**Background**
Clubs and new race pilots want a small four-rotor racing aircraft, flown through goggles from a live nose camera. It is sold as a set with its hand-held radio and one battery. Pilots carry it in a rucksack, fly it through gates, crash it often and repair it beside the course. We plan 2,000 sets a year.

**Goals**
- Thrust at least five times the take-off weight, with battery and action camera aboard.
- Full-throttle bursts of 4 s.
- Nose camera adjustable by hand from level to 45° up.
- Control and video range of 300 m over an open course.
- At least six light colours, chosen in the pits, to tell pilots apart from the side.
- Propellers changed at the course with one spanner.
- Settings changed from a computer over USB-C, without opening the aircraft.

**Constraints**
- 250 mm class: 250 mm between diagonally opposite rotor axes.
- Supplied with 5 inch (127 mm) propellers; there must also be room for 6 inch (152.4 mm) ones.
- With propellers off, aerials stowed and battery fitted, it goes into a case pocket of 260 x 210 x 70 mm.
- Take-off mass no more than 700 g, including the battery and a 100 g action camera carried on top at the nose.
- Takes the pilots' usual battery: four lithium polymer cells, 14.8 V, 1,500 mAh, 80 x 34 x 29 mm, 162 g, XT60 connector.
- Takes flight controller boards with the standard 30.5 mm square pattern of M3 holes.
- Used outdoors on grass and dust. It lands on its underside, on rough ground.
- The rotors stop if the radio link is lost.

# The design

I put the nose at -y and measure heights from the ground. The aircraft's pieces add up to 384 g, and I allow 16 g for wires, solder and the parts on the boards: 400 g. With the 162 g battery and the 100 g camera it takes off at 662 g, or 6.5 N. Five times that is 32.5 N, so each rotor must give at least 8.1 N. I estimate 9.5 N from a 5 inch three-blade propeller at full throttle, to be tested on a thrust stand.

Without the action camera, 38 N on 0.562 kg is 68 m/s², so I size what the frame carries for 8 g. The battery then presses with 0.162 x 9.81 x 8 = 13 N and the action camera with 7.8 N.

**Room for 6 inch propellers**

The diagonal is fixed, but the rectangle isn't. A square puts each motor 88.4 mm out both ways. A 6 inch disc then runs through the posts that must stand beside the camera: the post at (13.5, -74.5) is 76.2 mm from the motor's axis, exactly the propeller's radius. So I widen the rectangle until front and rear discs nearly meet. Motors at x = ±97.5 and y = ±78.2 stand 156.4 mm apart front to rear, which leaves 4.0 mm between 6 inch discs. The same post is now 84.1 mm from the axis, so its surface clears the disc by 5.4 mm.

The arms and centre are one 4 mm plate, the base. Separate arms would be easier to replace, but each needs a bolted joint where bending is greatest. An arm is weakest through the two standoff holes at its root, 83 mm from the motor. There, 9.5 N x 83 mm = 790 N mm acts on about 20 mm of net width: 790 / (20 x 4² / 6) = 15 MPa. Across the middle, the 22 mm cooling window leaves 24 mm of width, and two motors give 2 x 9.5 x 78.2 = 1,490 N mm: nominally 23 MPa.

I choose phenolic laminate, which bends at roughly 100 MPa before it breaks. Carbon fibre laminate is several times stiffer, but it conducts and screens aerials, and this frame has live joints and two radios within millimetres of its plates. The price is flex: with a modulus near 7 GPa an arm tip rises about 2 mm at full thrust. All the plates are routed from sheet, which needs no tooling and leaves the outlines free. Each arm ends in a lobed guard that reaches nearly 3 mm past the motor at the sides.

**Two roof heights to stay under 70 mm**

One top plate above the camera would be simplest. Its top would be at 46.5 mm, and a 29 mm battery on it would reach 75.5 mm before any strap. So I split it. A low deck with its top at 30.5 mm carries the battery, and a short roof with its underside at 45 mm covers the camera. Battery and straps then end near 62 mm.

The deck is 1.5 mm thick and stands on eight 15 mm standoffs. Across the 58 mm between the standoffs at y = ±29, the spread battery load gives 13 x 58 / 8 = 94 N mm, about 5 MPa over the 50 mm left between edges and strap slots. A 1.5 mm belly plate under the base carries the nose and the tail, so the 4 mm plate can stop at y = ±47 between the arms. Standoffs and posts are turned from 5 mm 7075 bar with M3 threads. Two side plates close the flanks. Foam feet lift the base 10 mm, clear of the screw heads below.

The camera pivots at 25.4 mm height in a bent aluminium bracket, and its lens reaches 23 mm forward. Under a plain roof the lens would touch before 40° up. A notch in the roof's front edge lets it rise to 50.5°; downward it meets the belly plate at 22.5°.

**Rotors and current**

I buy wound 2205 stators, magnets and bearings, and turn the other main motor pieces. A 2300 rpm/V winding gives 60 / (2π x 2300) = 4.15 mN m per ampere. I estimate that the propeller takes 0.11 N m at 25,000 rpm, which is 27 A. The motor is rated 0.083 N m at 20 A and 0.125 N m at 30 A peak, and the speed controllers 30 A with 40 A bursts. Full throttle is therefore for bursts only. A 6 inch propeller of the same shape at the same speed would need 1.2⁵ = 2.5 times the torque, so pilots who fit one must choose a flatter blade or limit the throttle.

At 27 A a motor, the four take 108 A in all. The battery gives 75 A steadily and 150 A in bursts, but the XT60 is rated 60 A. The flight controller reads a shunt and lets the current pass 60 A, up to 120 A, for 5 s at most. Going straight back to 60 A would give the connector no time to cool. So it then holds 40 A, six seconds for each second of burst, which by estimate still lifts twice the weight. Over a full burst and its rest the heating current is √((120² x 5 + 40² x 30) / 35) = 59 A. At other times it allows 60 A, which is 15 A a motor, inside its steady rating.

Thrust pulls the shaft upward. It passes through an E-clip and washer into the lower bearing, and from there to a shoulder in the motor base. The propeller sits on a 4.98 mm stud under an M5 lock nut, which clamps it and the bell against a flange on the shaft. The shaft's seat is 0.035 mm larger than the bell's bore, so the shaft shouldn't turn as the nut runs on or off.

Propellers are moulded in polycarbonate. At 4,000 of each hand a year, two moulds are justified.

**Wires, lights and aerials**

The power board lies on the base and the flight controller above it, both on the 30.5 mm pattern. A polyester sheet keeps wet grit on the base away from the soldered joints. The speed controllers lie on the arms, so their phase wires run straight out and pass under the motors' rims. The lead that carries battery voltage has a five-way plug, too wide for the other sockets on the flight controller.

Each side plate carries four lamps and three switches, which give seven colours. A notch in its top edge passes a USB-C plug. The video aerial is a whip on a hinge: raised, its tip is at 82 mm, 22 mm above the battery. Folded forward it would reach 11 mm into the battery's place, and folded straight back it would make the aircraft nearly 211 mm long, too much for the case pocket. So the hinge is turned 45°, and the whip folds obliquely past the tail, below the straps. The receiver's aerial is sleeved to the stiff tail of a cable tie, which points out of the frame.

**Assembly and service**

The belly plate takes the camera bracket, then the base, standoffs and board screws. Motors, power board, speed controllers, side plates and flight controller follow. The deck is fitted out while it stands open like a lid on its leads, then swings down. Posts, the roof with its camera pad and strap, and feet come next, and propellers last. To free the deck again, the roof's four screws, its two rear posts and eight deck screws come out, and the shrink sleeve on the receiver's aerial is cut.

**Check against the brief**

- 250 mm diagonal: met, at 2 x √(97.5² + 78.2²) = 250 mm.
- Case pocket: met, at about 229 x 200 x 62 mm with the whip folded, against 260 x 210 x 70 mm. The front guards reach 94.6 mm forward of the middle and the whip 105.5 mm back.
- Take-off mass: met, at 662 g of the 700 g allowed. The 16 g for wires, solder and board parts could grow to 54 g before it is missed.
- Thrust: 38 / 6.5 = 5.8 times the weight by estimate; to be tested.
- 4 s bursts: allowed for 5 s, but the connector then carries well over its 60 A rating. Its heating is to be tested, and the rest after a burst lengthened if that test requires it.
- 5 and 6 inch propellers: met, with 4.0 mm between the larger discs. The rear strap must be drawn tight and its flap stuck down, or the blades can catch it. As a flap that is only stuck can peel, each strap has an elastic loop, and the pilot must tuck the flap's end through it.
- Camera tilt: met, from 22.5° down to 50.5° up.
- Action camera: met for strength, at 5.1 MPa in the roof, beside the strap's slots, and about 6 MPa in the belly plate. The camera lies on a 4 mm foam pad, clear of the roof's screw heads, under a strap that is glued below the roof and comes up through the two slots. The whole camera must stay behind the notch, or it blocks the lens. From there to the battery are 33 mm, so a camera of 60 x 40 x 30 mm fits, overhanging the roof a little. A deeper one has no place, and the buyer must say whether pilots carry such cameras. Without the action camera, the strap's loose ends, (260 - 28) / 2 = 116 mm each, can reach the blades, so the pilot must lead them back over the battery and under both its straps. Whether the strap holds the camera in place in a crash is to be tested.
- Range and stopping on lost signal: to be tested.
- Grass, dust and rough landings: to be tested; the body is open at nose and tail, so the boards need a protective coating, which isn't in the model yet. The arms' bending in a hard landing has still to be worked out.
- Colours: met, seven.
- Propeller change: met, with one 8 mm spanner and a hand on the bell.
- USB-C access: not shown yet. The largest plugs are 6.5 mm high, and the front strap hangs 1.2 mm below the deck. On 13 mm standoffs that would leave 5.8 mm above the light board, so the deck stands 2 mm higher: 29.0 - 1.2 - 20.0 = 7.8 mm. In a 3.2 mm socket on top of the flight controller such a plug lies between 20.2 and 26.7 mm, clear of both, but of the light board by only 0.2 mm, and that board is taped on by hand. It already stands on the belly plate and can't sit lower, so its top edge must be cut down under the plug. As sockets differ in height, this is to be tested with such plugs.
- Battery and board pattern: met, with over 85 mm between the roof and the plug's front screw for the 80 mm pack, an XT60 plug, and four M3 board screws 30.5 mm apart.

Weak spots that stay open: a broken arm means a new base, and a new motor means soldering. The buyer must say whether that suits repairs beside the course; if not, the arms must become separate pieces and the motors' leads need plugs. The flexible arms may trouble the flight controller's tuning, which flight tests must settle; if they do, the base must be thicker. The motors' supply has no fuse and the battery no protection circuit, so unplugging is the only isolation. A short after a crash can start a fire, so the instructions must have the pilot disarm, then unplug at once after every crash, and look for damage before plugging in again. I have yet to ask the buyer whether instructions are enough here; otherwise a main fuse must be added. A hover takes about 13.5 A, so 1.5 Ah lasts 6.7 minutes at most, or 5.3 with a fifth kept back.

design.py (build123d, millimetres) builds the pieces and their assembly, and ends with product, the parts list, where each made piece names the folder of its shop programs. Its other words: bodies: what moves as one, the first standing still; joins: how the copies of a body hold; joints: a tree, each at 0 in the pose drawn; stops: copies that meet at the end of a range; cables: drawn only; order: each copy with the way it comes from, and how far; show: about six seconds of the product at work; beside: lies by the product; carries: the load of its use; yearly: how many are made in a year; spec: the ratings, loads, sizes and flows of such a product; drives: what moves each axis; tools: tool points with their payload; balances: it walks, flies, swims or balances. Part 1 of 3:

FILE: design.py
"""250 mm FPV racing quadcopter with its radio and its flight battery. The nose points to -y."""

import functools
import math

from build123d import *


UP = (Align.CENTER, Align.CENTER, Align.MIN)
DOWN = (Align.CENTER, Align.CENTER, Align.MAX)
SIDES = (1, -1)
M2, M3, M5 = 2, 3, 5
M2_HOLE, M3_HOLE = 2.2, 3.2
M3_CORE, M3_NUT_AF = 2.5, 5.5

# Frame
WHEELBASE = 250
MOTOR_X = 97.5  # front and rear rotors stand far enough apart for 6 inch propellers too
MOTOR_Y = math.sqrt((WHEELBASE / 2) ** 2 - MOTOR_X ** 2)
ARM_SWEEP = 31
BASE_T, PLATE_T = 4, 1.5
FOOT_L, FOOT_W, FOOT_H, FOOT_CORNER = 30, 16, 10, 7
FOOT_IN = 29.5  # from the motor, along the arm
STANDOFF_D, STANDOFF_L, NOSE_POST_L = 5, 15, 35
POST_THREAD, POST_DRILLED, STUD_L = 6, 8.5, 6
STUD_RELIEF_D, STUD_RELIEF_L = 2.3, 1.1
EDGE = 0.3  # lead-in chamfer of turned pieces
BASE_Z = FOOT_H
BELLY_Z = BASE_Z - PLATE_T
ARM_TOP = BASE_Z + BASE_T
DECK_Z = ARM_TOP + STANDOFF_L
DECK_TOP = DECK_Z + PLATE_T
ROOF_Z = BASE_Z + NOSE_POST_L
ROOF_TOP = ROOF_Z + PLATE_T
TAIL_STANDOFF_L = DECK_Z - BASE_Z
ROOF_POST_L = ROOF_Z - DECK_TOP
NOSE_POST_AT = (13.5, -74.5)
OUTER_STANDOFF_AT = (30.5, 29)
INNER_STANDOFF_AT = (21.5, 42.5)
TAIL_STANDOFF_AT = (18.5, 64.5)
STACK_PITCH = 30.5  # the standard pattern of flight controllers
MOTOR_PITCH = (16, 19)  # the standard cross of 22 mm motors
MOTOR_CLOCK = 45  # the leads leave between two spokes
SHAFT_RELIEF_D = 7.5
BASE_WINDOW_D = 22
ARM_TIP_IN, ARM_TIP_W = 19, 22.5
ARM_ROOT_IN, ARM_ROOT_W = 73, 26.5
# Motor guard, from the arm's axis round one side: radius, angle, corner radius
GUARD = [(13, 0, 2.5), (17, 14, 3), (17, 36, 3), (13, 51, 2.5), (17, 68, 3), (17, 91, 3), (13.8, 104, 2), (17.8, 118, 2.5)]
BASE_WAIST, BASE_END = (23, 19), (20, 47)
# Half outlines, nose to tail: x, y, corner radius
BELLY_OUTLINE = [(0, -81, 8), (8, -78.5, 8), (17, -78.5, 4), (22, -49, 6), (36.5, -33, 6), (36.5, -24, 4), (28.5, -20.5, 3),
                 (28.5, 20.5, 3), (36.5, 24, 4), (36.5, 33, 6), (26, 46, 10), (22, 69, 4), (0, 72, 30)]
DECK_OUTLINE = [(0, -39, 25), (19, -45.8, 3), (24, -45.8, 3), (34.5, -32, 4), (34.5, -25, 4), (27.5, -19, 8), (27.5, 19, 8),
                (34.5, 25, 4), (34.5, 32, 4), (25.5, 45, 10), (22, 68, 4), (10.5, 83, 5)]
ROOF_OUTLINE = [(0, -61.5, 9), (8, -68, 8), (10.5, -78.5, 3), (17.5, -78.5, 3.5), (19.5, -52, 14), (26.5, -45, 4), (25, -37, 4), (0, -36, 60)]
ROOF_SLOT_AT, ROOF_SLOT = (14, -52), (2.6, 13.5)  # for the action camera's strap
ACTION_PAD_AT, ACTION_PAD, ACTION_PAD_T, ACTION_STRAP_W = (0, -50), (25, 26), 4, 12  # the pad lifts the camera clear of the screw heads
BELLY_VENTS, BELLY_VENT = (-9, 0, 9), (24, 4)
SLOT_PLAY = 0.3  # round the battery plug
SIDE_X, SIDE_L = 23.5, 37
SIDE_NIP = 0.06  # taller than its gap, so that the deck springs onto it
TAB_Y, TAB_L, TAB_H, TAB_SLOT = 12.5, 6, 1.4, (7, 1.7)  # a tab's corners bear in the round ends of its slot
TAB_RELIEF_R = 0.7  # lets the shoulders seat
SIDE_NOTCH_L, SIDE_NOTCH_H = 13.5, 9.5  # passes the largest plug that USB-C allows, 12.35 x 6.5
SIDE_LEAD_Y, SIDE_LEAD_Z, SIDE_LEAD_D = 12.5, 18, 5.5  # passes the LED board's plug
TAPE_L, TAPE_W, TAPE_T, TAPE_CORNER = 20, 9, 1, 1

# Motor 2205, heights above the arm
MOTOR_D = 27.9
SPOKE_W, SPOKE_H, SPOKE_R = 6, 3, 12.2
RIM_Z = 2
VENT_IN, VENT_OUT, VENT_R = 6, 12.6, 1.3
TUBE_D, TUBE_BORE, TUBE_TOP, TUBE_COLLAR_D = 10, 6.6, 10.8, 11.4
BEARING_BORE, BEARING_D, BEARING_W = 3, 8, 3  # MR83ZZ
BEARING_RING_T, BEARING_BALL_D, BEARING_PLAY = 0.8, 1.6, 0.02
BEARING_Z, BEARING_SEAT_D, JOURNAL_D = (0.2, 8), 8.03, 2.99  # room for retaining compound; the journal slides in
STATOR_D, STATOR_H, STATOR_Z = 22, 5, 4.6
TEETH, TOOTH_W, SHOE_T, SLOT_MOUTH, YOKE_D = 12, 1.6, 0.7, 1.4, 12.6
COIL_T = 1
GLUE = 0.05
MAGNETS, MAGNET_W, MAGNET_H, MAGNET_Z, AIR_GAP = 14, 4.4, 6, 4, 0.25
RING_Z, RING_TOP = 3.5, 11.2
RING_WALL = 1.2  # carries half a pole's flux below the steel's knee
RING_BORE = MOTOR_D - 2 * RING_WALL
SPIGOT_Z = MAGNET_Z + MAGNET_H
COMB_Z, COMB_SLOT = SPIGOT_Z - 1, MAGNET_W + 2 * GLUE  # teeth on the spigot space the magnets
BELL_RIM_Z, BELL_CROWN_Z, PROP_SEAT_Z = 12.4, 14.4, 15.2
BELL_CROWN = [(7, PROP_SEAT_Z), (8, BELL_CROWN_Z), (10.4, BELL_CROWN_Z), (12.7, BELL_RIM_Z), (13.5, BELL_RIM_Z), (MOTOR_D / 2, 12)]  # radius, height
BELL_POCKET_D, BELL_POCKET_Z, BELL_POCKET_R = 23.8, 11.9, 0.762
BELL_BORE = 5.5
WINDOWS, WINDOW_R, WINDOW_W, WINDOW_ARC = 6, 10.9, 2.2, 32
PRESS = 0.035  # ground h6 seat in a reamed H7 bore; keeps the shaft from turning with the lock nut
SHAFT_FLANGE_D, SHAFT_FLANGE_Z, SHAFT_SHOULDER_D = 7, 11.3, 4
SHAFT_END, SHAFT_TOP, THREAD_Z = -2, 29.3, 21
STUD_D = M5 - 0.02  # a push fit in the propeller's reamed bore
THREAD_RELIEF_D, THREAD_RELIEF_L = 3.9, 1.3
WASHER_D, WASHER_T = 5, 0.4
CLIP_GROOVE_D, CLIP_D, CLIP_T, CLIP_GROOVE_W = 2.3, 6, 0.6, 0.7  # DIN 6799
WASHER_Z = BEARING_Z[0] - WASHER_T
END_PLAY = 0.15
CLIP_Z = WASHER_Z - END_PLAY - CLIP_T
NUT_AF, NUT_H, NUT_FLANGE_D = 8, 5.5, 10.8

# Propeller 5 x 4.5 inch, three blades
PROP_D, BLADES, BLADE_ROOT_R = 127, 3, 1.2
HUB_D, HUB_H, HUB_BORE, HUB_DRAFT = 14, 8, 5, 1  # the standard bore for an M5 shaft
HUB_POCKET_R, HUB_POCKET_W, HUB_POCKET_ARC, HUB_POCKET_H, HUB_POCKET_CORNER = 4.7, 1.6, 60, 5, 0.5  # cored from below
# Blade sections: radius, leading edge, trailing edge, height of the chord's middle, blade angle, thickness
BLADE = [(4, 5, -4.6, 3.6, 8, 4.4), (9, 4.6, -6.6, 4, 14, 4.1), (14, 4.8, -9, 4.6, 19, 3), (22, 5.8, -11, 5.4, 20, 1.9),
         (31, 6.1, -9.8, 6, 20, 1.55), (41, 6, -8, 6.5, 19, 1.4), (50, 5.4, -6.3, 6.8, 17, 1.3), (58, 4.5, -4.7, 7, 15, 1.25),
         (63.3, 3.6, -3.6, 7.1, 14, 1.25)]
# From the round nose to the trailing edge, which is rounded too: share of the chord, share of the thickness
AEROFOIL = [(0.03, 0.6), (0.13, 0.92), (0.31, 1), (0.52, 0.99), (0.72, 0.92), (0.88, 0.72), (0.97, 0.36)]
CAMBER = 0.03
# Rotors: name, side, end, sense (1 is anticlockwise from above), angle of the first blade
ROTORS = [("front left", 1, -1, -1, 112), ("front right", -1, -1, 1, 69), ("rear right", -1, 1, -1, 94), ("rear left", 1, 1, 1, 98)]

# Camera
CAMERA_Y, CAMERA_Z = -57.5, 25.4
CAMERA_W, CAMERA_CORNER, SEAM = 26, 3, 0.4
CAMERA_FRONT, CAMERA_SEAM, CAMERA_BACK, CAMERA_BACK_W = 3, 2.5, 7.5, 21  # from the pivot
HOLDER_D, HOLDER_OUT = 15, 11.5
LOCK_RING_D, LOCK_RING_L, LOCK_RING_RIBS = 17, 3.5, 24
LENS_THREAD, LENS_D, LENS_NECK, LENS_OUT, GLASS_D = 12, 14.5, 16.5, 23, 8.5  # M12 x 0.5 lens
LENS_PITCH, LENS_BACK, GLASS_DEPTH, GLASS_T, GLASS_RIM = 0.5, 5, 1.5, 2.2, 0.6
CAMERA_SOCKET = (6, 3, 7)  # width, height, above the pivot
CAMERA_BOARD_W, CAMERA_BOARD_T, CAMERA_BOARD_Y, SENSOR_W = 19, 1, 1, 7
WAVE_WASHER_D, WAVE_WASHER_T = 5, 0.5  # DIN 137
TILT_DOWN, TILT_UP = 22.5, 50.5
BRACKET_T, BRACKET_W, BRACKET_R, BRACKET_TOP = 1.52, 10, 1.6, 36.5
BRACKET_HOLE_PITCH = 7
BRACKET_SCREW_X, BRACKET_SCREW_L, BRACKET_SINK_D = 9, 5, 4.2

# Boards and units
VOLTS = 14.8
POWER_BOARD_T, CONTROLLER_T, PCB_W, PCB_CORNER = 1.6, 1.2, 36, 2.5
POWER_BOARD_L = 50
INSULATOR_W, INSULATOR_L, INSULATOR_T = 40, 54, 0.5
THIN_NUT_H, UPPER_SPACER_L, SPACER_D = 1.5, 3, 6
POWER_BOARD_Z = ARM_TOP + INSULATOR_T + THIN_NUT_H
POWER_BOARD_TOP = POWER_BOARD_Z + POWER_BOARD_T
CONTROLLER_Z = POWER_BOARD_TOP + UPPER_SPACER_L
CONTROLLER_TOP = CONTROLLER_Z + CONTROLLER_T
PAD_Y, PLUS_PAD_X, MINUS_PAD_X, PAD_HOLE = 22, 10.3, 15, 1.7  # speed controllers' pads
BATTERY_PAD, BATTERY_PAD_HOLE = (3.8, 20.5), 3.3
SIDE_PAD_X, VIDEO_PADS_Y, FEED_PADS_Y = 16.3, (6.5, 9), (-10.4, -8, -5.6, -3.2)
SOCKET_X, SOCKET_PITCH, SOCKET_H, SOCKET_MOUTH = 7.4, 1, 1.5, 17.2  # JST SH
FEED_WAYS = 5  # one stays empty: the plug that carries the battery's voltage is too wide for every other socket
LAMP_SOCKET_Y, LAMP_SOCKET_PITCH, LAMP_SOCKET_H = 7.5, 1.2, 0.8  # Molex Pico-EZmate, plugged from above
LED_BOARD_L, LED_BOARD_H, LED_BOARD_T, LED_BOARD_Z = 40, 10, 1, 15
LED_W, LED_H, LEDS_X = 5, 1.6, (-16.3, -10.5, -4.7, 1.1)  # 5050 package
DIP_X, DIP_L, DIP_W, DIP_H, DIP_PITCH = 13.9, 6.7, 9.2, 2.3, 2.54
LED_FEED_PITCH = 3
ESC_IN, ESC_L, ESC_W, ESC_H, SLEEVE_T = 59, 28, 13, 5.2, 0.3
ESC_BOARD_Z, ESC_BOARD_T = 1.5, 1.2
PLUG_AT, PLUG_L, PLUG_W, PLUG_H = (-7, 65), 15.6, 8.2, 8.5  # XT60, along the tail beside the loop of the battery's leads
PLUG_FLANGE_L, PLUG_FLANGE_W, PLUG_FLANGE_T, PLUG_SCREWS = 32, 9.7, 3.5, 25
PLUG_PINS, PLUG_PIN_D, PLUG_CUP_L = 7.2, 4.2, 4.5
COVER_W, COVER_H, COVER_WALL = 16, 9.4, 0.8  # over the plug's solder cups
SMA_AT, SMA_D, SMA_HOLE, SMA_AF, SMA_L, SMA_NUT_H = (5, 77), 6.35, 6.5, 8, 9, 1.8  # SMA, 1/4-36
AERIAL_Z, AERIAL_NUT_H, KNUCKLE_H = 32.5, 6.5, 4
AERIAL_L, AERIAL_D, AERIAL_TIP_D, AERIAL_TURN = 39, 7, 5, 45  # folded down obliquely past the tail, raised for flight
TONGUE_W, TONGUE_T, KNUCKLE_PIN_D, KNUCKLE_PLAY = 3.4, 4, 1.6, 0.1
VTX_AT, VTX_L, VTX_W, VTX_H, VTX_BOARD_T = (0, 58.5), 26, 19, 4.5, 1.2
VTX_CAN_AT, VTX_CAN, VTX_SOCKET_X, VTX_POST_AT = (-3.5, 2.5), (16, 12, 3.5), -8, (9, 6)
RECEIVER_AT, RECEIVER_L, RECEIVER_W, RECEIVER_H = (10, 48), 20, 14, 5
TIE_W, TIE_T, TIE_HEAD, TIE_SLOT = 2.5, 1, (4, 4.5, 3.5), (5, 2)  # cable ties
WHISKER_Z, WHISKER_TURN = 12.5, 30  # the tail of a tie holds the receiver's aerial out of the frame
WHISKER_FROM, WHISKER_TO, COAX = 12, 45, 1.2  # its sleeve takes a quarter wave, 31 at 2.4 GHz
BUZZER_AT, BUZZER_D, BUZZER_H = (0, -36), 12, 9.5

STRAP_Y, STRAP_W, STRAP_T, STRAP_X = (1, 28), 18, 1.2, 19
STRAP_SLOT, REAR_STRAP_LEAN = (2.6, 19.5), -2
BUCKLE_BARS, BUCKLE_BAR_D, BUCKLE_CHEEK = [(-26.5, 38), (-25, 47.5)], 4, (17, 6, 1.8)
STRAP_ARCH = [(-23, 46), (-18.5, 52.3), (-11, 57.7), (-2, 59.5), (8, 56.8), (16.5, 48.5), (20.8, 39.5)]
STRAP_FLAP = [(-26.5, 49.5), (-20, 54), (-11.3, 58.6), (-2, 60.4), (8.6, 57.6), (17.2, 49), (20, 44.6), (21.7, 39.6)]
STRAP_RISER = [(-21, 34.2), (-24.2, 37)]
STRAP_LOOP_AT, STRAP_LOOP, STRAP_LOOP_TURN = (19.6, 44.4), (4, 19.6, 6), -28  # elastic, holds the flap's end down
BATTERY_AT, BATTERY_L, BATTERY_W, BATTERY_H = (107, 216), 80, 34, 29
BATTERY_SOCKET_L, BALANCE_PLUG = 16, (15, 7.5, 4)
MAIN_LEAD_Z, BALANCE_LEAD_Z, LEAD_BACK = 4.5, 21, 35

# Radio: x across, z up, the face at y = 0
RADIO_AT, RADIO_TURN = (-4, 110), 1  # clear of the folded whip
RADIO_OUTLINE = [(73, 0), (87, 15), (87, 129), (77, 147), (36, 151), (29, 156)]
RADIO_SECTIONS = [(0, 5), (6, 0), (33, 0), (43, 8)]  # depth, inset
RADIO_SEAM_Y, GRIP_SEAM_Z, RADIO_SEAM = 17, 97, 0.6
RADIO_WALL, CELL_BAY = 1.8, (72, 12, 85)
BROW_Z, BROW_LEAN = 115, 9
GIMBAL_X, GIMBAL_Z, GIMBAL_Y = 54, 94, 8
GIMBAL_RING_D, GIMBAL_LIP_D, GIMBAL_DISH_D, GIMBAL_RING_H = 61, 55, 49, 3.5
GIMBAL_GROOVE_D, GIMBAL_BORDER_D, DRUM_GROOVES = 64, 67, 26  # the pads keep to the border
DRUM_D, DRUM_L, BALL_D, BALL_OUT, STICK_SWING = 25, 32, 21, 4.5, 25
STICK_L, GRIP_D, GRIP_L = 14, 8.5, 10.5
GIMBAL_PLAY = 0.15
CENTRE_PAD, CENTRE_PAD_H = [(0, 72), (15, 70), (19, 63), (35, 63), (35, 108)], 1.2
TRIM_POCKET = [(27, 100), (17.5, 102.5), (13, 98.5), (13, 79), (17, 76.5), (27, 81)]
GRIP_PAD = [(70, 8), (80, 17), (81.5, 92), (70, 92)]
BEZEL = [(53, 2), (66, 13), (66, 55), (43, 55), (39, 60)]
FASCIA = [(52, 4), (63.5, 14), (63.5, 52.5), (41.5, 52.5), (37.5, 57)]
SCREEN_W, SCREEN_H, SCREEN_Z = 70, 33, 29.5
KEY_X, KEYS_Z, KEY_L, KEY_W = 54, (46, 35.5), 9, 4.4
BIND_AT, BIND_D, POWER_AT, POWER_W, POWER_L = (-50, 14), 12.4, (51, 19), 9, 16
TRIMS = [(18.5, 89, 90), (-18.5, 89, 90), (53, 60.5, 0), (-53, 60.5, 0)]
TRIM_L, TRIM_W, TRIM_SLOT = 9.5, 4.5, (13, 5.3, 1)
HOOK_Z = 89
# On the brow, measured up its slope
HUMP, HUMP_H = [(25, -1), (33.5, 8.5), (34.5, 36), (28.5, 41)], 2
NAME_PANEL, NAME_PANEL_T = [(23, 3), (28, 9), (29.5, 33), (25, 38)], 1.5
BADGE_AT, BADGE_L, BADGE_W = (0, 11.5), 42, 12
CHEVRON = [(0, 26.5), (9, 30), (9, 33), (0, 29.5)]
SWITCH_PANEL = [(36, 11), (39, 8.5), (46, 11), (56, 11.5), (65, 9), (71, 6), (79, 15), (74, 27), (36.5, 31)]
KNOB_AT, KNOB_D, KNOB_H, KNOB_WELL_D, KNOB_WELL = (17, 29.5), 13, 8, 16, 0.8
SHORT_TOGGLE_AT, LONG_TOGGLE_AT, TOGGLE_LENGTHS, TOGGLE_THROW = (68.5, 17.5), (49, 21.5), (10, 18), 12
# Handle leg: height, x from, x to, y from, y to
HANDLE_LEG = [(147, 46, 60, 17, 39), (153, 46, 59, 18, 41), (175, 44, 55, 50, 66), (187, 43, 50, 56, 66)]
HANDLE_BAR = [(0, 176), (16, 174.5), (44, 177), (44, 185), (0, 184.5)]
RADIO_AERIAL = [(158, 8, 19, 35), (166, 7.5, 19, 35), (168, 7, 21, 34), (188, 6, 23, 32), (190, 2, 25, 30)]  # height, half width, y from, y to
RADIO_AWAY = 70


def polar(radius, angle):
    return radius * math.cos(math.radians(angle)), radius * math.sin(math.radians(angle))


def pair(at):
    return [(side * at[0], at[1]) for side in SIDES]


def four(at):
    return [(side * at[0], end * at[1]) for end in (-1, 1) for side in SIDES]


def both_sides(half):
    """The corners of an outline that is symmetric about the y axis."""
    return half + [(-x, *rest) for x, *rest in reversed(half) if x]


def arm(side, end):
    """The top of an arm at its motor; x points outward along the arm."""
    return Pos(side * MOTOR_X, end * MOTOR_Y, ARM_TOP) * Rot(Z=math.degrees(math.atan2(end * math.tan(math.radians(ARM_SWEEP)), side)))


def on_arm(along, across, up=0, side=1, end=1):
    return (arm(side, end) * Pos(along, across, up)).position


def corner_arc(before, corner, after):
    """Start, middle and end of the arc that rounds a corner (x, y, radius)."""
    tip, radius = Vector(corner[:2]), corner[2]
    back, on = ((Vector(other[:2]) - tip).normalized() for other in (before, after))
    if not radius:
        return tip, tip, tip
    half = math.radians(back.get_angle(on)) / 2
    reach = radius / math.tan(half)
    return tip + back * reach, tip + (back + on).normalized() * (radius / math.sin(half) - radius), tip + on * reach


def rounded(corners):
    """A polygon with its own radius at each corner."""
    arcs = [corner_arc(*three) for three in zip(corners[-1:] + corners, corners, corners[1:] + corners[:1])]
    with BuildSketch() as outline:
        with BuildLine():
            for (start, middle, end), (following, _, _) in zip(arcs, arcs[1:] + arcs[:1]):
                if start != end:
                    ThreePointArc(start, middle, end)
                Line(end, following)
        make_face()
    return outline.sketch


def polygon(corners):
    return rounded([(x, y, 0) for x, y in corners])


def arc_slot(radius, width, angle):
    with BuildSketch() as slot:
        with BuildLine():
            arc = CenterArc((0, 0), radius, -angle / 2, angle)
        SlotArc(arc, width)
    return slot.sketch


def turned(profile):
    """A solid of revolution about z, from its (radius, height) corners."""
    section = polygon(profile)
    with BuildPart() as body:
        with BuildSketch(Plane.XZ):
            add(section)
        revolve(axis=Axis.Z)
    return body.part


STANDOFFS = four(OUTER_STANDOFF_AT) + four(INNER_STANDOFF_AT)
ROOF_POSTS = four(INNER_STANDOFF_AT)[:2]
STACK = four((STACK_PITCH / 2, STACK_PITCH / 2))
MOTOR_HOLES = [polar(MOTOR_PITCH[k % 2] / 2, MOTOR_CLOCK + 90 * k) for k in range(4)]
ARMS = [arm(side, end) for _, side, end, _, _ in ROTORS]
TAB_SLOTS = four((SIDE_X + PLATE_T / 2, TAB_Y))
BRACKET_SCREWS = pair((BRACKET_SCREW_X, CAMERA_Y))
PLUG_HOLES = [(PLUG_AT[0], PLUG_AT[1] + end * PLUG_SCREWS / 2) for end in SIDES]
TIE_SLOTS = pair(((VTX_L + TIE_SLOT[1]) / 2, VTX_AT[1]))


# Frame plates

def make_base():
    guard = [(*polar(radius, angle), corner) for radius, angle, corner in GUARD] + [(-ARM_TIP_IN, ARM_TIP_W / 2, 12)]
    inner = [(x, -y, corner) for x, y, corner in reversed(guard[1:])]
    edge = [(*tuple(on_arm(x, y))[:2], corner) for x, y, corner in inner + guard + [(-ARM_ROOT_IN, ARM_ROOT_W / 2, 2)]]
    quarter = [(*BASE_WAIST, 2)] + edge + [(*BASE_END, 6)]
    outline = rounded(both_sides([(x, -y, corner) for x, y, corner in reversed(quarter)] + quarter))
    with BuildPart() as base:
        with BuildSketch():
            add(outline)
            Circle(BASE_WINDOW_D / 2, mode=Mode.SUBTRACT)
        extrude(amount=BASE_T)
        with Locations(*STANDOFFS, *STACK):
            Hole(M3_HOLE / 2)
        with Locations(*ARMS):
            Hole(SHAFT_RELIEF_D / 2, ARM_TOP)
            with Locations(*MOTOR_HOLES):
                Hole(M3_HOLE / 2, ARM_TOP)
    return base.part


def make_belly_plate():
    outline = rounded(both_sides(BELLY_OUTLINE))
    with BuildPart() as plate:
        with BuildSketch():
            add(outline)
            with Locations(*TAB_SLOTS):
                SlotOverall(*TAB_SLOT, rotation=90, mode=Mode.SUBTRACT)
            with Locations(*TIE_SLOTS):
                SlotOverall(*TIE_SLOT, rotation=90, mode=Mode.SUBTRACT)
            with Locations(*[(0, y) for y in BELLY_VENTS]):
                SlotOverall(*BELLY_VENT, mode=Mode.SUBTRACT)
        extrude(amount=PLATE_T)
        with Locations(*STANDOFFS, *STACK, *pair(NOSE_POST_AT), *pair(TAIL_STANDOFF_AT)):
            Hole(M3_HOLE / 2)
        with Locations(*BRACKET_SCREWS):
            Hole(M2_HOLE / 2)
    return plate.part


def make_deck():
    outline = rounded(both_sides(DECK_OUTLINE))
    with BuildPart() as deck:
        with BuildSketch():
            add(outline)
            with Locations(*TAB_SLOTS):
                SlotOverall(*TAB_SLOT, rotation=90, mode=Mode.SUBTRACT)
            with Locations(*[at for y in STRAP_Y for at in pair((STRAP_X, y))]):
                RectangleRounded(*STRAP_SLOT, 1, mode=Mode.SUBTRACT)
            with Locations(PLUG_AT):
                RectangleRounded(PLUG_W + 2 * SLOT_PLAY, PLUG_L + 2 * SLOT_PLAY, 1, mode=Mode.SUBTRACT)
        extrude(amount=PLATE_T)
        with Locations(*STANDOFFS, *pair(TAIL_STANDOFF_AT), *PLUG_HOLES):
            Hole(M3_HOLE / 2)
        with Locations(SMA_AT):
            Hole(SMA_HOLE / 2)
    return deck.part


def make_roof():
    outline = rounded(both_sides(ROOF_OUTLINE))
    with BuildPart() as roof:
        with BuildSketch():
            add(outline)
            with Locations(*pair(ROOF_SLOT_AT)):
                RectangleRounded(*ROOF_SLOT, 1, mode=Mode.SUBTRACT)
        extrude(amount=PLATE_T)
        with Locations(*pair(NOSE_POST_AT), *ROOF_POSTS):
            Hole(M3_HOLE / 2)
    return roof.part


def make_action_camera_pad():
    with BuildPart() as pad:
        with BuildSketch():
            RectangleRounded(*ACTION_PAD, TAPE_CORNER)
        extrude(amount=ACTION_PAD_T)
    return pad.part


def make_action_camera_strap():
    """Open, drawn without most of its length; z = 0 is the underside of the roof."""
    outer, inner, top = ROOF_SLOT_AT[0] + STRAP_T / 2, ROOF_SLOT_AT[0] - STRAP_T / 2, PLATE_T + 2 * ACTION_PAD_T
    sling = rounded(both_sides([(outer, -STRAP_T, STRAP_T), (outer, top, 0), (inner, top, 0), (inner, 0, 0)]))
    with BuildPart() as belt:
        with BuildSketch(Plane.XZ):
            add(sling)
        extrude(amount=ACTION_STRAP_W / 2, both=True)
    return belt.part


def make_side_plate():
    """Lies flat: x along the body, y up from the belly plate."""
    low, high = -SIDE_NIP / 2, TAIL_STANDOFF_L + SIDE_NIP / 2
    outline = rounded(both_sides([(SIDE_L / 2, low, 0.5), (SIDE_L / 2, high, 0.5), (SIDE_NOTCH_L / 2, high, 0.5), (SIDE_NOTCH_L / 2, high - SIDE_NOTCH_H, 1)]))
    with BuildPart() as plate:
        with BuildSketch():
            add(outline)
            with Locations(*pair((TAB_Y, TAIL_STANDOFF_L / 2))):
                RectangleRounded(TAB_L, TAIL_STANDOFF_L + 2 * TAB_H, 0.5)
                with GridLocations(TAB_L + 2 * TAB_RELIEF_R, high - low, 2, 2):
                    Circle(TAB_RELIEF_R, mode=Mode.SUBTRACT)
        extrude(amount=PLATE_T)
        with Locations((SIDE_LEAD_Y, SIDE_LEAD_Z - BASE_Z)):
            Hole(SIDE_LEAD_D / 2)
    return plate.part


def make_foot():
    with BuildPart() as foot:
        with BuildSketch():
            RectangleRounded(FOOT_L, FOOT_W, FOOT_CORNER)
        extrude(amount=FOOT_H)
    return foot.part


def make_tape_pad():
    with BuildPart() as pad:
        with BuildSketch():
            RectangleRounded(TAPE_L, TAPE_W, TAPE_CORNER)
        extrude(amount=TAPE_T)
    return pad.part


def make_board_insulator():
    with BuildPart() as sheet:
        with BuildSketch():
            RectangleRounded(INSULATOR_W, INSULATOR_L, PCB_CORNER)
        extrude(amount=INSULATOR_T)
        Hole(BASE_WINDOW_D / 2)
        with Locations(*STACK):
            Hole(M3_HOLE / 2)
    return sheet.part



def post(length):
    with BuildPart() as rod:
        Cylinder(STANDOFF_D / 2, length, align=UP)
        chamfer(rod.edges().filter_by(GeomType.CIRCLE), EDGE)
    return rod.part


def tapped_hole():
    """A blind M3 hole, down from z = 0."""
    point = M3_CORE / 2 / math.tan(math.radians(59))
    return turned([(0, 0), (M3 / 2, 0), (M3 / 2, -POST_THREAD), (M3_CORE / 2, -POST_THREAD), (M3_CORE / 2, -POST_DRILLED), (0, -POST_DRILLED - point)])


def through_standoff(length):
    rod = post(length)
    with BuildPart() as standoff:
        add(rod)
        Hole(M3 / 2)
    return standoff.part


def make_deck_standoff():
    return through_standoff(STANDOFF_L)


def make_tail_standoff():
    return through_standoff(TAIL_STANDOFF_L)


def make_nose_post():
    rod, hole = post(NOSE_POST_L), tapped_hole()
    with BuildPart() as nose_post:
        add(rod)
        with Locations(Pos(Z=NOSE_POST_L), Rot(X=180)):
            add(hole, mode=Mode.SUBTRACT)
    return nose_post.part


def make_roof_post():
    rod, hole = post(ROOF_POST_L), tapped_hole()
    stud = turned([(0, 0), (0, -STUD_L), (M3 / 2 - 0.4, -STUD_L), (M3 / 2, 0.4 - STUD_L), (M3 / 2, -STUD_RELIEF_L),
                   (STUD_RELIEF_D / 2, -STUD_RELIEF_L), (STUD_RELIEF_D / 2, 0)])
    with BuildPart() as roof_post:
        add([rod, stud])
        with Locations((0, 0, ROOF_POST_L)):
            add(hole, mode=Mode.SUBTRACT)
    return roof_post.part


# Motor

def motor_vent():
    """One opening between two spokes of the motor base."""
    with BuildSketch() as vent:
        Circle(VENT_OUT)
        Circle(VENT_IN, mode=Mode.SUBTRACT)
        with Locations(Rot(Z=-MOTOR_CLOCK) * Pos(SPOKE_W / 2, SPOKE_W / 2)):
            Rectangle(MOTOR_D, MOTOR_D, align=Align.MIN, mode=Mode.INTERSECT)
        fillet(vent.vertices(), VENT_R)
    return vent.sketch


def make_motor_base():
    seat, tube = BEARING_SEAT_D / 2, TUBE_D / 2
    body = turned([(seat, EDGE), (seat + EDGE, 0), (SPOKE_R, 0), (SPOKE_R, RIM_Z), (MOTOR_D / 2, RIM_Z), (MOTOR_D / 2, SPOKE_H),
                   (TUBE_COLLAR_D / 2, SPOKE_H), (TUBE_COLLAR_D / 2, STATOR_Z), (tube, STATOR_Z), (tube, TUBE_TOP - EDGE), (tube - EDGE, TUBE_TOP),
                   (seat + EDGE, TUBE_TOP), (seat, TUBE_TOP - EDGE), (seat, BEARING_Z[1]), (TUBE_BORE / 2, BEARING_Z[1]),
                   (TUBE_BORE / 2, BEARING_Z[0] + BEARING_W), (seat, BEARING_Z[0] + BEARING_W)])
    vent = motor_vent()
    with BuildPart() as base:
        add(body)
        with BuildSketch():
            with PolarLocations(0, 4):
                add(vent)
        extrude(amount=SPOKE_H, mode=Mode.SUBTRACT)
        with Locations(*MOTOR_HOLES):
            Hole(M3 / 2)
    return base.part


def bell_window():
    return arc_slot(WINDOW_R, WINDOW_W, WINDOW_ARC)


def make_bell_top():
    spigot = (RING_BORE - GLUE) / 2
    body = turned([(BELL_BORE / 2, COMB_Z), (BELL_BORE / 2, PROP_SEAT_Z), *BELL_CROWN, (MOTOR_D / 2, RING_TOP), (spigot, RING_TOP), (spigot, COMB_Z)])
    window = bell_window()
    with BuildPart() as pocket:
        with Locations((0, 0, BELL_POCKET_Z)):
            Cylinder(BELL_POCKET_D / 2, BELL_POCKET_Z, align=DOWN)
        fillet(pocket.edges().sort_by(Axis.Z)[-1], BELL_POCKET_R)
    with BuildPart() as bell:
        add(body)
        add(pocket.part, mode=Mode.SUBTRACT)
        with BuildSketch():
            with PolarLocations(0, WINDOWS):
                add(window)
        extrude(amount=PROP_SEAT_Z, mode=Mode.SUBTRACT)
        with PolarLocations(spigot, MAGNETS):
            Box(COMB_SLOT, COMB_SLOT, SPIGOT_Z, align=UP, mode=Mode.SUBTRACT)
    return bell.part


def make_flux_ring():
    with BuildPart() as ring:
        with BuildSketch(Plane.XY.offset(RING_Z)):
            Circle(MOTOR_D / 2)
            Circle(RING_BORE / 2, mode=Mode.SUBTRACT)
        extrude(amount=RING_TOP - RING_Z)
        chamfer(ring.edges().filter_by(GeomType.CIRCLE).group_by(Axis.Z)[-1], EDGE)
    return ring.part


def make_motor_shaft():
    journal, seat, stud = JOURNAL_D / 2, (BELL_BORE + PRESS) / 2, STUD_D / 2
    shoulder, seat_top = BEARING_Z[1] + BEARING_W, PROP_SEAT_Z - EDGE
    return turned([(0, SHAFT_END), (journal - 0.3, SHAFT_END), (journal, SHAFT_END + 0.3),
                   (journal, CLIP_Z), (CLIP_GROOVE_D / 2, CLIP_Z), (CLIP_GROOVE_D / 2, CLIP_Z + CLIP_GROOVE_W), (journal, CLIP_Z + CLIP_GROOVE_W),
                   (journal, shoulder), (SHAFT_SHOULDER_D / 2, shoulder), (SHAFT_SHOULDER_D / 2, SHAFT_FLANGE_Z),
                   (SHAFT_FLANGE_D / 2, SHAFT_FLANGE_Z), (SHAFT_FLANGE_D / 2, BELL_POCKET_Z), (seat, BELL_POCKET_Z), (seat, seat_top - 0.5), (stud, seat_top),
                   (stud, THREAD_Z - THREAD_RELIEF_L), (THREAD_RELIEF_D / 2, THREAD_Z - THREAD_RELIEF_L), (THREAD_RELIEF_D / 2, THREAD_Z), (stud, THREAD_Z),
                   (stud, SHAFT_TOP - 0.6), (stud - 0.6, SHAFT_TOP), (0, SHAFT_TOP)])


def make_stator():
    with BuildPart() as stator:
        with BuildSketch(Plane.XY.offset(STATOR_Z)):
            Circle(STATOR_D / 2)
            Circle(STATOR_D / 2 - SHOE_T, mode=Mode.SUBTRACT)
            with PolarLocations(STATOR_D / 2, TEETH, 180 / TEETH):
                Rectangle(4 * SHOE_T, SLOT_MOUTH, mode=Mode.SUBTRACT)
            with PolarLocations(0, TEETH):
                Rectangle(STATOR_D / 2 - SHOE_T / 2, TOOTH_W, align=(Align.MIN, Align.CENTER))
            Circle(YOKE_D / 2)
            Circle((TUBE_D + GLUE) / 2, mode=Mode.SUBTRACT)
        extrude(amount=STATOR_H)
    return stator.part


def make_winding():
    """Twelve coils, and the ring of wire that links them."""
    start, end = YOKE_D / 2 + 0.1, STATOR_D / 2 - SHOE_T - 0.3
    with BuildPart() as coil:
        for x, thick in ((start, 0.8 * COIL_T), (end, 1.4 * COIL_T)):
            with BuildSketch(Plane.YZ.offset(x)):
                with Locations((0, STATOR_Z + STATOR_H / 2)):
                    RectangleRounded(TOOTH_W + 2 * thick, STATOR_H + 2 * COIL_T, COIL_T)
        loft()
        with Locations((0, 0, STATOR_Z)):
            Box(STATOR_D, TOOTH_W, STATOR_H, align=UP, mode=Mode.SUBTRACT)
    with BuildPart() as winding:
        with PolarLocations(0, TEETH):
            add(coil.part)
        with BuildSketch(Plane.XY.offset(STATOR_Z - 0.2)):
            Circle(start + 0.6)
            Circle(start - 0.4, mode=Mode.SUBTRACT)
        extrude(amount=-0.6)
    return winding.part


def make_magnet():
    with BuildPart() as magnet:
        with BuildSketch(Plane.XY.offset(MAGNET_Z)):
            Circle((RING_BORE - GLUE) / 2)
            Circle(STATOR_D / 2 + AIR_GAP, mode=Mode.SUBTRACT)
            Rectangle(MOTOR_D, MAGNET_W, align=(Align.MIN, Align.CENTER), mode=Mode.INTERSECT)
        extrude(amount=MAGNET_H)
    return magnet.part


def ball_track(play):
    return Pos(Z=BEARING_W / 2) * Torus((BEARING_BORE + BEARING_D) / 4, BEARING_BALL_D / 2 + play)


def make_bearing_inner_ring():
    ring, groove = sleeve(BEARING_BORE + 2 * BEARING_RING_T, BEARING_BORE, BEARING_W), ball_track(BEARING_PLAY)
    with BuildPart() as inner:
        add(ring)
        add(groove, mode=Mode.SUBTRACT)
    return inner.part


def make_bearing_outer_ring():
    """With its two shields, and its balls drawn as one ring."""
    race, rim, shield = BEARING_BORE / 2 + BEARING_RING_T + 0.05, BEARING_D / 2, 0.25
    ring = turned([(race, shield), (rim - BEARING_RING_T, shield), (rim - BEARING_RING_T, 0), (rim, 0), (rim, BEARING_W), (rim - BEARING_RING_T, BEARING_W),
                   (rim - BEARING_RING_T, BEARING_W - shield), (race, BEARING_W - shield)])
    balls = ball_track(0)
    with BuildPart() as outer:
        add([ring, balls])
    return outer.part


def sleeve(outside, bore, length):
    with BuildPart() as ring:
        Cylinder(outside / 2, length, align=UP)
        Hole(bore / 2)
    return ring.part


def make_shaft_washer():
    return sleeve(WASHER_D, BEARING_BORE + 0.1, WASHER_T)


def make_shaft_clip():
    with BuildPart() as clip:
        with BuildSketch():
            Circle(CLIP_D / 2)
            Circle(CLIP_GROOVE_D / 2, mode=Mode.SUBTRACT)
            Rectangle(CLIP_D, 0.85 * CLIP_GROOVE_D, align=(Align.MIN, Align.CENTER), mode=Mode.SUBTRACT)
        extrude(amount=CLIP_T)
    return clip.part


def make_propeller_nut():
    with BuildPart() as nut:
        with BuildSketch():
            RegularPolygon(NUT_AF / 2, 6, major_radius=False)
        extrude(amount=NUT_H - 1.2)
        Cone(NUT_AF / 2 + 1.7 * (NUT_H - 1.2), NUT_AF / 2 - 0.1, NUT_H - 1.2, align=UP, mode=Mode.INTERSECT)
        Cylinder(NUT_AF / 2 - 0.2, NUT_H, align=UP)
        fillet(nut.edges().sort_by(Axis.Z)[-1], 0.7)
        Cylinder(NUT_FLANGE_D / 2, 0.7, align=UP)
        with Locations((0, 0, 0.7)):
            Cone(NUT_FLANGE_D / 2, NUT_AF / 2 - 0.3, 0.8, align=UP)
        Hole(M5 / 2)
    return nut.part


# Propellers

def camber_line(row, along):
    """A point of a blade section's middle line; along runs from 0 at the leading to 1 at the trailing edge."""
    radius, lead, trail, height, angle, _ = row
    chord = lead - trail
    rise = (0.5 - along) * chord * math.tan(math.radians(angle)) + 4 * CAMBER * chord * along * (1 - along)
    return Vector(radius, lead - along * chord, height + rise)


def blade_section(row):
    back, face = ([camber_line(row, along) + Vector(0, 0, way * share * row[5] / 2) for along, share in AEROFOIL] for way in SIDES)
    points = [*back, camber_line(row, 1), *reversed(face), camber_line(row, 0)]
    return Face(Wire([Edge.make_spline(points, periodic=True, parameters=list(range(len(points) + 1)))]))


def hub_pockets():
    """One between each two blades."""
    slot = arc_slot(HUB_POCKET_R, HUB_POCKET_W, HUB_POCKET_ARC)
    with BuildPart() as pockets:
        with BuildSketch():
            with PolarLocations(0, BLADES, 180 / BLADES):
                add(slot)
        extrude(amount=HUB_POCKET_H, taper=HUB_DRAFT)
        fillet(pockets.edges().group_by(Axis.Z)[-1], HUB_POCKET_CORNER)
    return pockets.part


@functools.cache
def propeller_blank():
    """Anticlockwise, without its bore."""
    pockets = hub_pockets()
    with BuildPart() as blade:
        loft([blade_section(row) for row in BLADE])
    with BuildPart() as prop:
        Cone(HUB_D / 2, HUB_D / 2 - HUB_H * math.tan(math.radians(HUB_DRAFT)), HUB_H, align=UP, rotation=(0, 0, 180 / BLADES))
        with PolarLocations(0, BLADES):
            add(blade.part)
        fillet(prop.edges(Select.NEW), BLADE_ROOT_R)
        add(pockets, mode=Mode.SUBTRACT)
    return prop.part


def make_anticlockwise_propeller():
    blank = propeller_blank()
    with BuildPart() as prop:
        add(blank)
        with Locations(Rot(X=180)):
            CounterSinkHole(HUB_BORE / 2, HUB_BORE / 2 + EDGE, counter_sink_angle=90)
    return prop.part


def make_clockwise_propeller():
    other_hand = mirror(make_anticlockwise_propeller(), Plane.XZ)
    with BuildPart() as prop:
        add(other_hand)
    return prop.part


# Camera, about its pivot

def make_camera_bracket():
    """Stands on z = 0, under the pivot."""
    pivot, top = CAMERA_Z - BASE_Z, BRACKET_TOP - BASE_Z
    inner, outer = CAMERA_W / 2, CAMERA_W / 2 + BRACKET_T
    channel = rounded(both_sides([(outer, 0, BRACKET_R + BRACKET_T), (outer, top, 0), (inner, top, 0), (inner, BRACKET_T, BRACKET_R)]))
    with BuildPart() as bracket:
        with BuildSketch(Plane.XZ):
            add(channel)
        extrude(amount=BRACKET_W / 2, both=True)
        with BuildSketch(Plane.YZ):
            SlotOverall(2 * top, BRACKET_W, rotation=90)
            with Locations((0, pivot)), GridLocations(0, BRACKET_HOLE_PITCH, 1, 3):
                Circle(M2_HOLE / 2, mode=Mode.SUBTRACT)
        extrude(amount=outer, both=True, mode=Mode.INTERSECT)
        with Locations((0, 0, BRACKET_T)), Locations(*pair((BRACKET_SCREW_X, 0))):
            CounterSinkHole(M2_HOLE / 2, BRACKET_SINK_D / 2, counter_sink_angle=90)
    return bracket.part


def make_camera_case():
    width, height, up = CAMERA_SOCKET
    with BuildPart() as case:
        for out, size in ((-CAMERA_BACK, CAMERA_BACK_W), (-CAMERA_SEAM, CAMERA_W), (CAMERA_FRONT, CAMERA_W)):
            with BuildSketch(Plane.XZ.offset(out)):
                RectangleRounded(size, size, CAMERA_CORNER)
        with BuildSketch(Plane.XZ.offset(HOLDER_OUT - 3)):
            RectangleRounded(HOLDER_D + 2, HOLDER_D + 2, HOLDER_D / 2)
        loft(ruled=True)
        with BuildSketch(Plane.XZ.offset(-CAMERA_SEAM)):
            Rectangle(2 * CAMERA_W, 2 * CAMERA_W)
            RectangleRounded(CAMERA_W - 2 * SEAM, CAMERA_W - 2 * SEAM, CAMERA_CORNER - SEAM, mode=Mode.SUBTRACT)
        extrude(amount=SEAM, mode=Mode.SUBTRACT)
        with BuildSketch(Plane.XZ):
            Circle(HOLDER_D / 2)
        extrude(amount=HOLDER_OUT)
        with BuildSketch(Plane.XZ.offset(-CAMERA_BOARD_Y)):
            Rectangle(CAMERA_BOARD_W, CAMERA_BOARD_W)
        extrude(amount=-CAMERA_BOARD_T, mode=Mode.SUBTRACT)
        with BuildSketch(Plane.XZ.offset(-CAMERA_BOARD_Y)):
            Circle(LENS_THREAD / 2)
        extrude(amount=HOLDER_OUT + CAMERA_BOARD_Y, mode=Mode.SUBTRACT)
        with BuildSketch(Plane.XZ.offset(-CAMERA_BACK)):
            with Locations((0, up)):
                Rectangle(width, height)
        extrude(amount=CAMERA_BACK - CAMERA_BOARD_Y, mode=Mode.SUBTRACT)
        with Locations(*[Plane((side * CAMERA_W / 2, 0, 0), z_dir=(side, 0, 0)) for side in SIDES]):
            Cylinder(M2 / 2, 4, align=DOWN, mode=Mode.SUBTRACT)
    return case.part


def make_camera_board():
    """With the image sensor in front and the socket behind."""
    width, height, up = CAMERA_SOCKET
    with BuildPart() as board:
        with Locations(Plane.XZ.offset(-CAMERA_BOARD_Y)):
            Box(CAMERA_BOARD_W, CAMERA_BOARD_W, CAMERA_BOARD_T, align=DOWN)
            Box(SENSOR_W, SENSOR_W, 1.2, align=UP)
            with Locations((0, up)):
                Box(width, height, CAMERA_BACK - CAMERA_BOARD_Y, align=DOWN)
    return board.part


def make_camera_lens():
    with BuildPart() as lens:
        with BuildSketch(Plane.XZ.offset(HOLDER_OUT)):
            Circle(LOCK_RING_D / 2)
            with PolarLocations(LOCK_RING_D / 2, LOCK_RING_RIBS):
                Circle(0.5, mode=Mode.SUBTRACT)
        extrude(amount=LOCK_RING_L)
        with BuildSketch(Plane.XZ.offset(LENS_BACK)):
            Circle(LENS_THREAD / 2)
        extrude(amount=LENS_NECK - LENS_BACK)
        with BuildSketch(Plane.XZ.offset(LENS_NECK)):
            Circle(LENS_D / 2)
        extrude(amount=LENS_OUT - LENS_NECK)
        chamfer(lens.edges().sort_by(Axis.Y)[0], 0.5)
        with Locations(Plane.XZ.offset(LENS_OUT)):
            Cone(GLASS_D / 2, GLASS_D / 2 + 0.8, GLASS_DEPTH, align=DOWN, mode=Mode.SUBTRACT)
            Hole(GLASS_D / 2 - 1)
        with Locations(Plane.XZ.offset(LENS_OUT - GLASS_DEPTH)):
            Cylinder(GLASS_D / 2, GLASS_T, align=DOWN, mode=Mode.SUBTRACT)
        with Locations(Plane.XZ.offset(LENS_OUT - GLASS_DEPTH - GLASS_T)):
            Cylinder(GLASS_D / 2 + GLASS_RIM, 1, align=UP, mode=Mode.SUBTRACT)  # the groove that holds the glass's rim
    return lens.part


def make_lens_glass():
    face, radius = GLASS_DEPTH - LENS_OUT, GLASS_D / 2
    back = face + GLASS_T
    with BuildPart() as glass:
        with BuildSketch():
            with BuildLine():
                Polyline((0, face - 1), (0, back), (radius + GLASS_RIM, back), (radius + GLASS_RIM, back - 1), (radius, back - 1), (radius, face))
                TangentArc((0, face - 1), (radius, face), tangent=(1, 0))
            make_face()
        revolve(axis=Axis.Y)
    return glass.part


# Boards

def stack_board(length, thickness):
    with BuildPart() as board:
        with BuildSketch():
            RectangleRounded(PCB_W, length, PCB_CORNER)
        extrude(amount=thickness)
        with Locations(*STACK):
            Hole(M3_HOLE / 2)
    return board.part


def make_power_board():
    blank = stack_board(POWER_BOARD_L, POWER_BOARD_T)
    with BuildPart() as board:
        add(blank)
        with Locations(*pair(BATTERY_PAD)):
            Hole(BATTERY_PAD_HOLE / 2)
        with Locations(*four((PLUS_PAD_X, PAD_Y)), *four((MINUS_PAD_X, PAD_Y))):
            Hole(PAD_HOLE / 2)
    return board.part


def make_flight_controller():
    return stack_board(PCB_W, CONTROLLER_T)


def make_led_board():
    with BuildPart() as board:
        Box(LED_BOARD_L, LED_BOARD_H, LED_BOARD_T, align=UP)
    return board.part


def make_led():
    with BuildPart() as led:
        Box(LED_W, LED_W, LED_H, align=UP)
        with Locations((0, 0, LED_H)):
            Cone(1.7, 2, 0.3, align=DOWN, mode=Mode.SUBTRACT)
    return led.part


def make_colour_switch():
    with BuildPart() as switch:
        Box(DIP_L, DIP_W, DIP_H, align=UP)
        with GridLocations(0, DIP_PITCH, 1, 3):
            Box(DIP_L + 1.6, 0.8, 0.5, align=UP)
            with Locations((0, 0, DIP_H)):
                Box(3.2, 1.3, 0.6, align=DOWN, mode=Mode.SUBTRACT)
            with Locations((0.8, 0, DIP_H)):
                Box(1.2, 1, 0.6, align=DOWN)
    return switch.part

# Bought units

def make_speed_controller():
    """Its board, with six transistors below and two capacitors at the supply end."""
    with BuildPart() as esc:
        with Locations((0, 0, ESC_BOARD_Z)):
            Box(ESC_L - 1, ESC_W - 1.4, ESC_BOARD_T, align=UP)
            with GridLocations(7, 5, 3, 2):
                Box(5, 4, ESC_BOARD_Z - SLEEVE_T, align=DOWN)
        with Locations((-8, 0, ESC_BOARD_Z + ESC_BOARD_T)), GridLocations(0, 5, 1, 2):
            Box(2, 3.2, 1.8, align=UP)
    return esc.part


def make_controller_chips():
    floor = ESC_BOARD_Z + ESC_BOARD_T
    with BuildPart() as chips:
        with Locations((1.5, 0, floor)):
            Box(16, 10, 1, align=UP)
            with GridLocations(8, 0, 2, 1):
                Box(5, 7, ESC_H - SLEEVE_T - floor, align=UP)
    return chips.part


def make_controller_sleeve():
    with BuildPart() as tube:
        with BuildSketch(Plane.YZ):
            with Locations((0, ESC_H / 2)):
                RectangleRounded(ESC_W, ESC_H, 1.5)
                RectangleRounded(ESC_W - 2 * SLEEVE_T, ESC_H - 2 * SLEEVE_T, 1.5 - SLEEVE_T, mode=Mode.SUBTRACT)
        extrude(amount=ESC_L / 2, both=True)
    return tube.part


def xt60_outline(inset):
    """Two corners are cut off, so that it plugs in one way only."""
    x, y = PLUG_W / 2 - inset, PLUG_L / 2 - inset
    return rounded(both_sides([(x, -y, 1), (x, y - 2.5, 0), (x - 2.5, y, 0)]))


def make_battery_plug():
    """z = 0 is the underside of the deck."""
    shell, mouth = xt60_outline(0), xt60_outline(0.8)
    with BuildPart() as plug:
        with BuildSketch():
            SlotOverall(PLUG_FLANGE_L, PLUG_FLANGE_W, rotation=90)
        extrude(amount=-PLUG_FLANGE_T)
        extrude(shell, amount=PLUG_H, dir=(0, 0, 1))
        extrude(Pos(Z=PLATE_T) * mouth, amount=PLUG_H, dir=(0, 0, 1), mode=Mode.SUBTRACT)
        with GridLocations(0, PLUG_PINS, 1, 2):
            Cylinder(1.7, PLUG_H - 1, align=UP)
            Cylinder(PLUG_PIN_D / 2, PLUG_FLANGE_T + PLUG_CUP_L, align=DOWN)
        with GridLocations(0, PLUG_SCREWS, 1, 2):
            Hole(M3 / 2)
    return plug.part


def make_plug_cover():
    """Open toward the leads; z = 0 is the underside of the deck."""
    with BuildPart() as cover:
        Box(COVER_W, PLUG_L, COVER_H, align=DOWN)
        fillet(cover.edges().filter_by(Axis.Y).group_by(Axis.Z)[0], COVER_WALL)
        with Locations((0, -COVER_WALL)):
            Box(COVER_W - 2 * COVER_WALL, PLUG_L, COVER_H - COVER_WALL, align=DOWN, mode=Mode.SUBTRACT)
        Box(PLUG_FLANGE_W, PLUG_FLANGE_L, PLUG_FLANGE_T, align=DOWN, mode=Mode.SUBTRACT)
    return cover.part


def hexagon(flats, height, bore=0):
    with BuildPart() as nut:
        with BuildSketch():
            RegularPolygon(flats / 2, 6, major_radius=False)
            if bore:
                Circle(bore / 2, mode=Mode.SUBTRACT)
        extrude(amount=height)
    return nut.part


def make_aerial_socket():
    """z = 0 is the underside of the deck."""
    flange = hexagon(SMA_AF, 2)
    with BuildPart() as socket:
        Cylinder(SMA_D / 2, SMA_L, align=UP)
        with Locations((0, 0, -2)):
            add(flange)
            Box(5, 5, 5, align=DOWN)
    return socket.part


def make_socket_nut():
    return hexagon(SMA_AF, SMA_NUT_H, SMA_D)


def make_aerial_nut():
    body = hexagon(SMA_AF, AERIAL_NUT_H)
    with BuildPart() as nut:
        add(body)
        Cylinder(SMA_D / 2, AERIAL_NUT_H - 1, align=UP, mode=Mode.SUBTRACT)
    return nut.part


def make_aerial_knuckle():
    """About the whip's pivot. The floor and the back of the slot are its stops."""
    with BuildPart() as knuckle:
        Cylinder(SMA_AF / 2, KNUCKLE_H, align=DOWN)
        Sphere(SMA_AF / 2, arc_size1=0, align=UP)
        with Locations((-TONGUE_T / 2, 0, -TONGUE_T / 2)):
            Box(SMA_AF, TONGUE_W + KNUCKLE_PLAY, SMA_AF, align=(Align.MIN, Align.CENTER, Align.MIN), mode=Mode.SUBTRACT)
        with Locations(Plane.XZ):
            Hole((KNUCKLE_PIN_D + KNUCKLE_PLAY) / 2)
    return knuckle.part


def make_aerial():
    """A sleeve dipole; lies along x from its pivot."""
    root = SMA_AF / 2 + 0.5
    with BuildPart() as whip:
        with Locations(Plane.YZ.offset(root)):
            Cone(AERIAL_D / 2, AERIAL_TIP_D / 2, AERIAL_L - root, align=UP)
        fillet(whip.edges().sort_by(Axis.X)[-1], AERIAL_TIP_D / 2 - 0.5)
        with BuildSketch(Plane.XZ):
            Circle(TONGUE_T / 2)
            Rectangle(root, TONGUE_T, align=(Align.MIN, Align.CENTER))
        extrude(amount=TONGUE_W / 2, both=True)
        with Locations(Plane.XZ):
            Cylinder(KNUCKLE_PIN_D / 2, SMA_AF - 0.4)
    return whip.part


def make_video_transmitter():
    with BuildPart() as vtx:
        Box(VTX_L, VTX_W, VTX_BOARD_T, align=UP)
        with Locations(VTX_CAN_AT):
            Box(*VTX_CAN, align=UP)  # screening can
        with Locations((VTX_SOCKET_X, -VTX_W / 2 + 2)):
            Box(8, 4, VTX_H, align=UP)  # socket
        with Locations(VTX_POST_AT):
            Cylinder(1, 2.5, align=UP)  # aerial lead's post
    return vtx.part


def make_transmitter_tie():
    """Drawn tight round the video transmitter and the belly plate; z = 0 is the transmitter's underside."""
    edge, under, can = VTX_L / 2, -TAPE_T - PLATE_T, [(VTX_CAN_AT[0] + side * VTX_CAN[0] / 2, VTX_CAN[2]) for side in SIDES]
    bundle = polygon([(edge, under), (edge, VTX_BOARD_T), *can, (-edge, VTX_BOARD_T), (-edge, under)])
    with BuildPart() as tie:
        with BuildSketch(Plane.XZ):
            add(bundle)
            offset(amount=TIE_T)
            add(bundle, mode=Mode.SUBTRACT)
        extrude(amount=TIE_W / 2, both=True)
        with Locations((0, 0, under)):
            Box(*TIE_HEAD, align=DOWN)
    return tie.part


def make_aerial_tie():
    """Drawn tight round a tail standoff; its tail points along x."""
    with BuildPart() as tie:
        Cylinder(STANDOFF_D / 2 + TIE_T, TIE_W)
        Box(WHISKER_TO, TIE_T, TIE_W, align=(Align.MIN, Align.CENTER, Align.CENTER))
        with Locations(((STANDOFF_D + TIE_HEAD[2]) / 2 + 0.2, 0)):
            Box(*TIE_HEAD, rotation=(0, 90, 0))
        Hole(STANDOFF_D / 2)
    return tie.part


def make_aerial_sleeve():
    """Shrunk over the tie's tail and the aerial beside it."""
    with BuildPart() as tube:
        with BuildSketch(Plane.YZ.offset(WHISKER_FROM)):
            with Locations((COAX / 2, 0)):
                RectangleRounded(TIE_T + COAX + 2 * SLEEVE_T, TIE_W + 2 * SLEEVE_T, SLEEVE_T)
                Rectangle(TIE_T + COAX, TIE_W, mode=Mode.SUBTRACT)
        extrude(amount=WHISKER_TO - WHISKER_FROM)
    return tube.part


def make_receiver():
    with BuildPart() as receiver:
        Box(RECEIVER_W, RECEIVER_L, RECEIVER_H, align=UP)
        fillet(receiver.edges().filter_by(Axis.Y), 1)
        with Locations((0, -RECEIVER_L / 2, RECEIVER_H / 2)):
            Box(5, 2, 2.5, mode=Mode.SUBTRACT)  # socket
    return receiver.part


def make_buzzer():
    with BuildPart() as buzzer:
        Cylinder(BUZZER_D / 2, BUZZER_H, align=UP)
        chamfer(buzzer.edges().sort_by(Axis.Z)[-1], 0.4)
        with Locations((0, 0, BUZZER_H)):
            Hole(1, 2)
    return buzzer.part


def ribbon(points):
    """The side view of webbing that runs through the points."""
    path = Edge.make_spline([Vector(*point) for point in points])
    spots = [k / 16 for k in range(17)]
    left, right = ([path @ s + (path % s).cross(Vector(0, 0, way * STRAP_T / 2)) for s in spots] for way in SIDES)
    with BuildSketch() as band:
        with BuildLine():
            Spline(left)
            Spline(right)
            Line(left[0], right[0])
            Line(left[-1], right[-1])
        make_face()
    return band.sketch


def strap(lean):
    """The loop above the deck stands to one side by the lean."""
    arch, flap, riser, bars = ([(x + lean, z) for x, z in points] for points in (STRAP_ARCH, STRAP_FLAP, STRAP_RISER, BUCKLE_BARS))
    bands = [ribbon(points) for points in (arch + [(STRAP_X, DECK_TOP)], flap, [(-STRAP_X, DECK_TOP)] + riser)]
    outer, inner = STRAP_X + STRAP_T / 2, STRAP_X - STRAP_T / 2
    sling = rounded(both_sides([(outer, DECK_Z - STRAP_T, STRAP_T), (outer, DECK_TOP + 0.5, 0), (inner, DECK_TOP + 0.5, 0), (inner, DECK_Z, 0)]))
    with BuildPart() as webbing:
        with BuildSketch(Plane.XZ):
            for band in (sling, *bands):
                add(band)
            with Locations(*bars):
                Circle(BUCKLE_BAR_D / 2 + STRAP_T)
                Circle(BUCKLE_BAR_D / 2, mode=Mode.SUBTRACT)
        extrude(amount=STRAP_W / 2, both=True)
        with Locations(Pos(STRAP_LOOP_AT[0] + lean, 0, STRAP_LOOP_AT[1]) * Rot(Y=STRAP_LOOP_TURN)):
            Box(*STRAP_LOOP)
    return webbing.part


def make_front_strap():
    return strap(0)


def make_rear_strap():
    return strap(REAR_STRAP_LEAN)


def make_buckle():
    length, width, thick = BUCKLE_CHEEK
    low, high = (Vector(*bar) for bar in BUCKLE_BARS)
    with BuildPart() as buckle:
        with BuildSketch(Plane.XZ.offset(STRAP_W / 2), Plane.XZ.offset(-STRAP_W / 2 - thick)):
            with Locations((low + high) / 2):
                Ellipse(length / 2, width / 2, rotation=(high - low).get_angle(Vector(1, 0)))
        extrude(amount=thick)
        with BuildSketch(Plane.XZ):
            with Locations(*BUCKLE_BARS):
                Circle(BUCKLE_BAR_D / 2)
        extrude(amount=STRAP_W / 2, both=True)
    return buckle.part
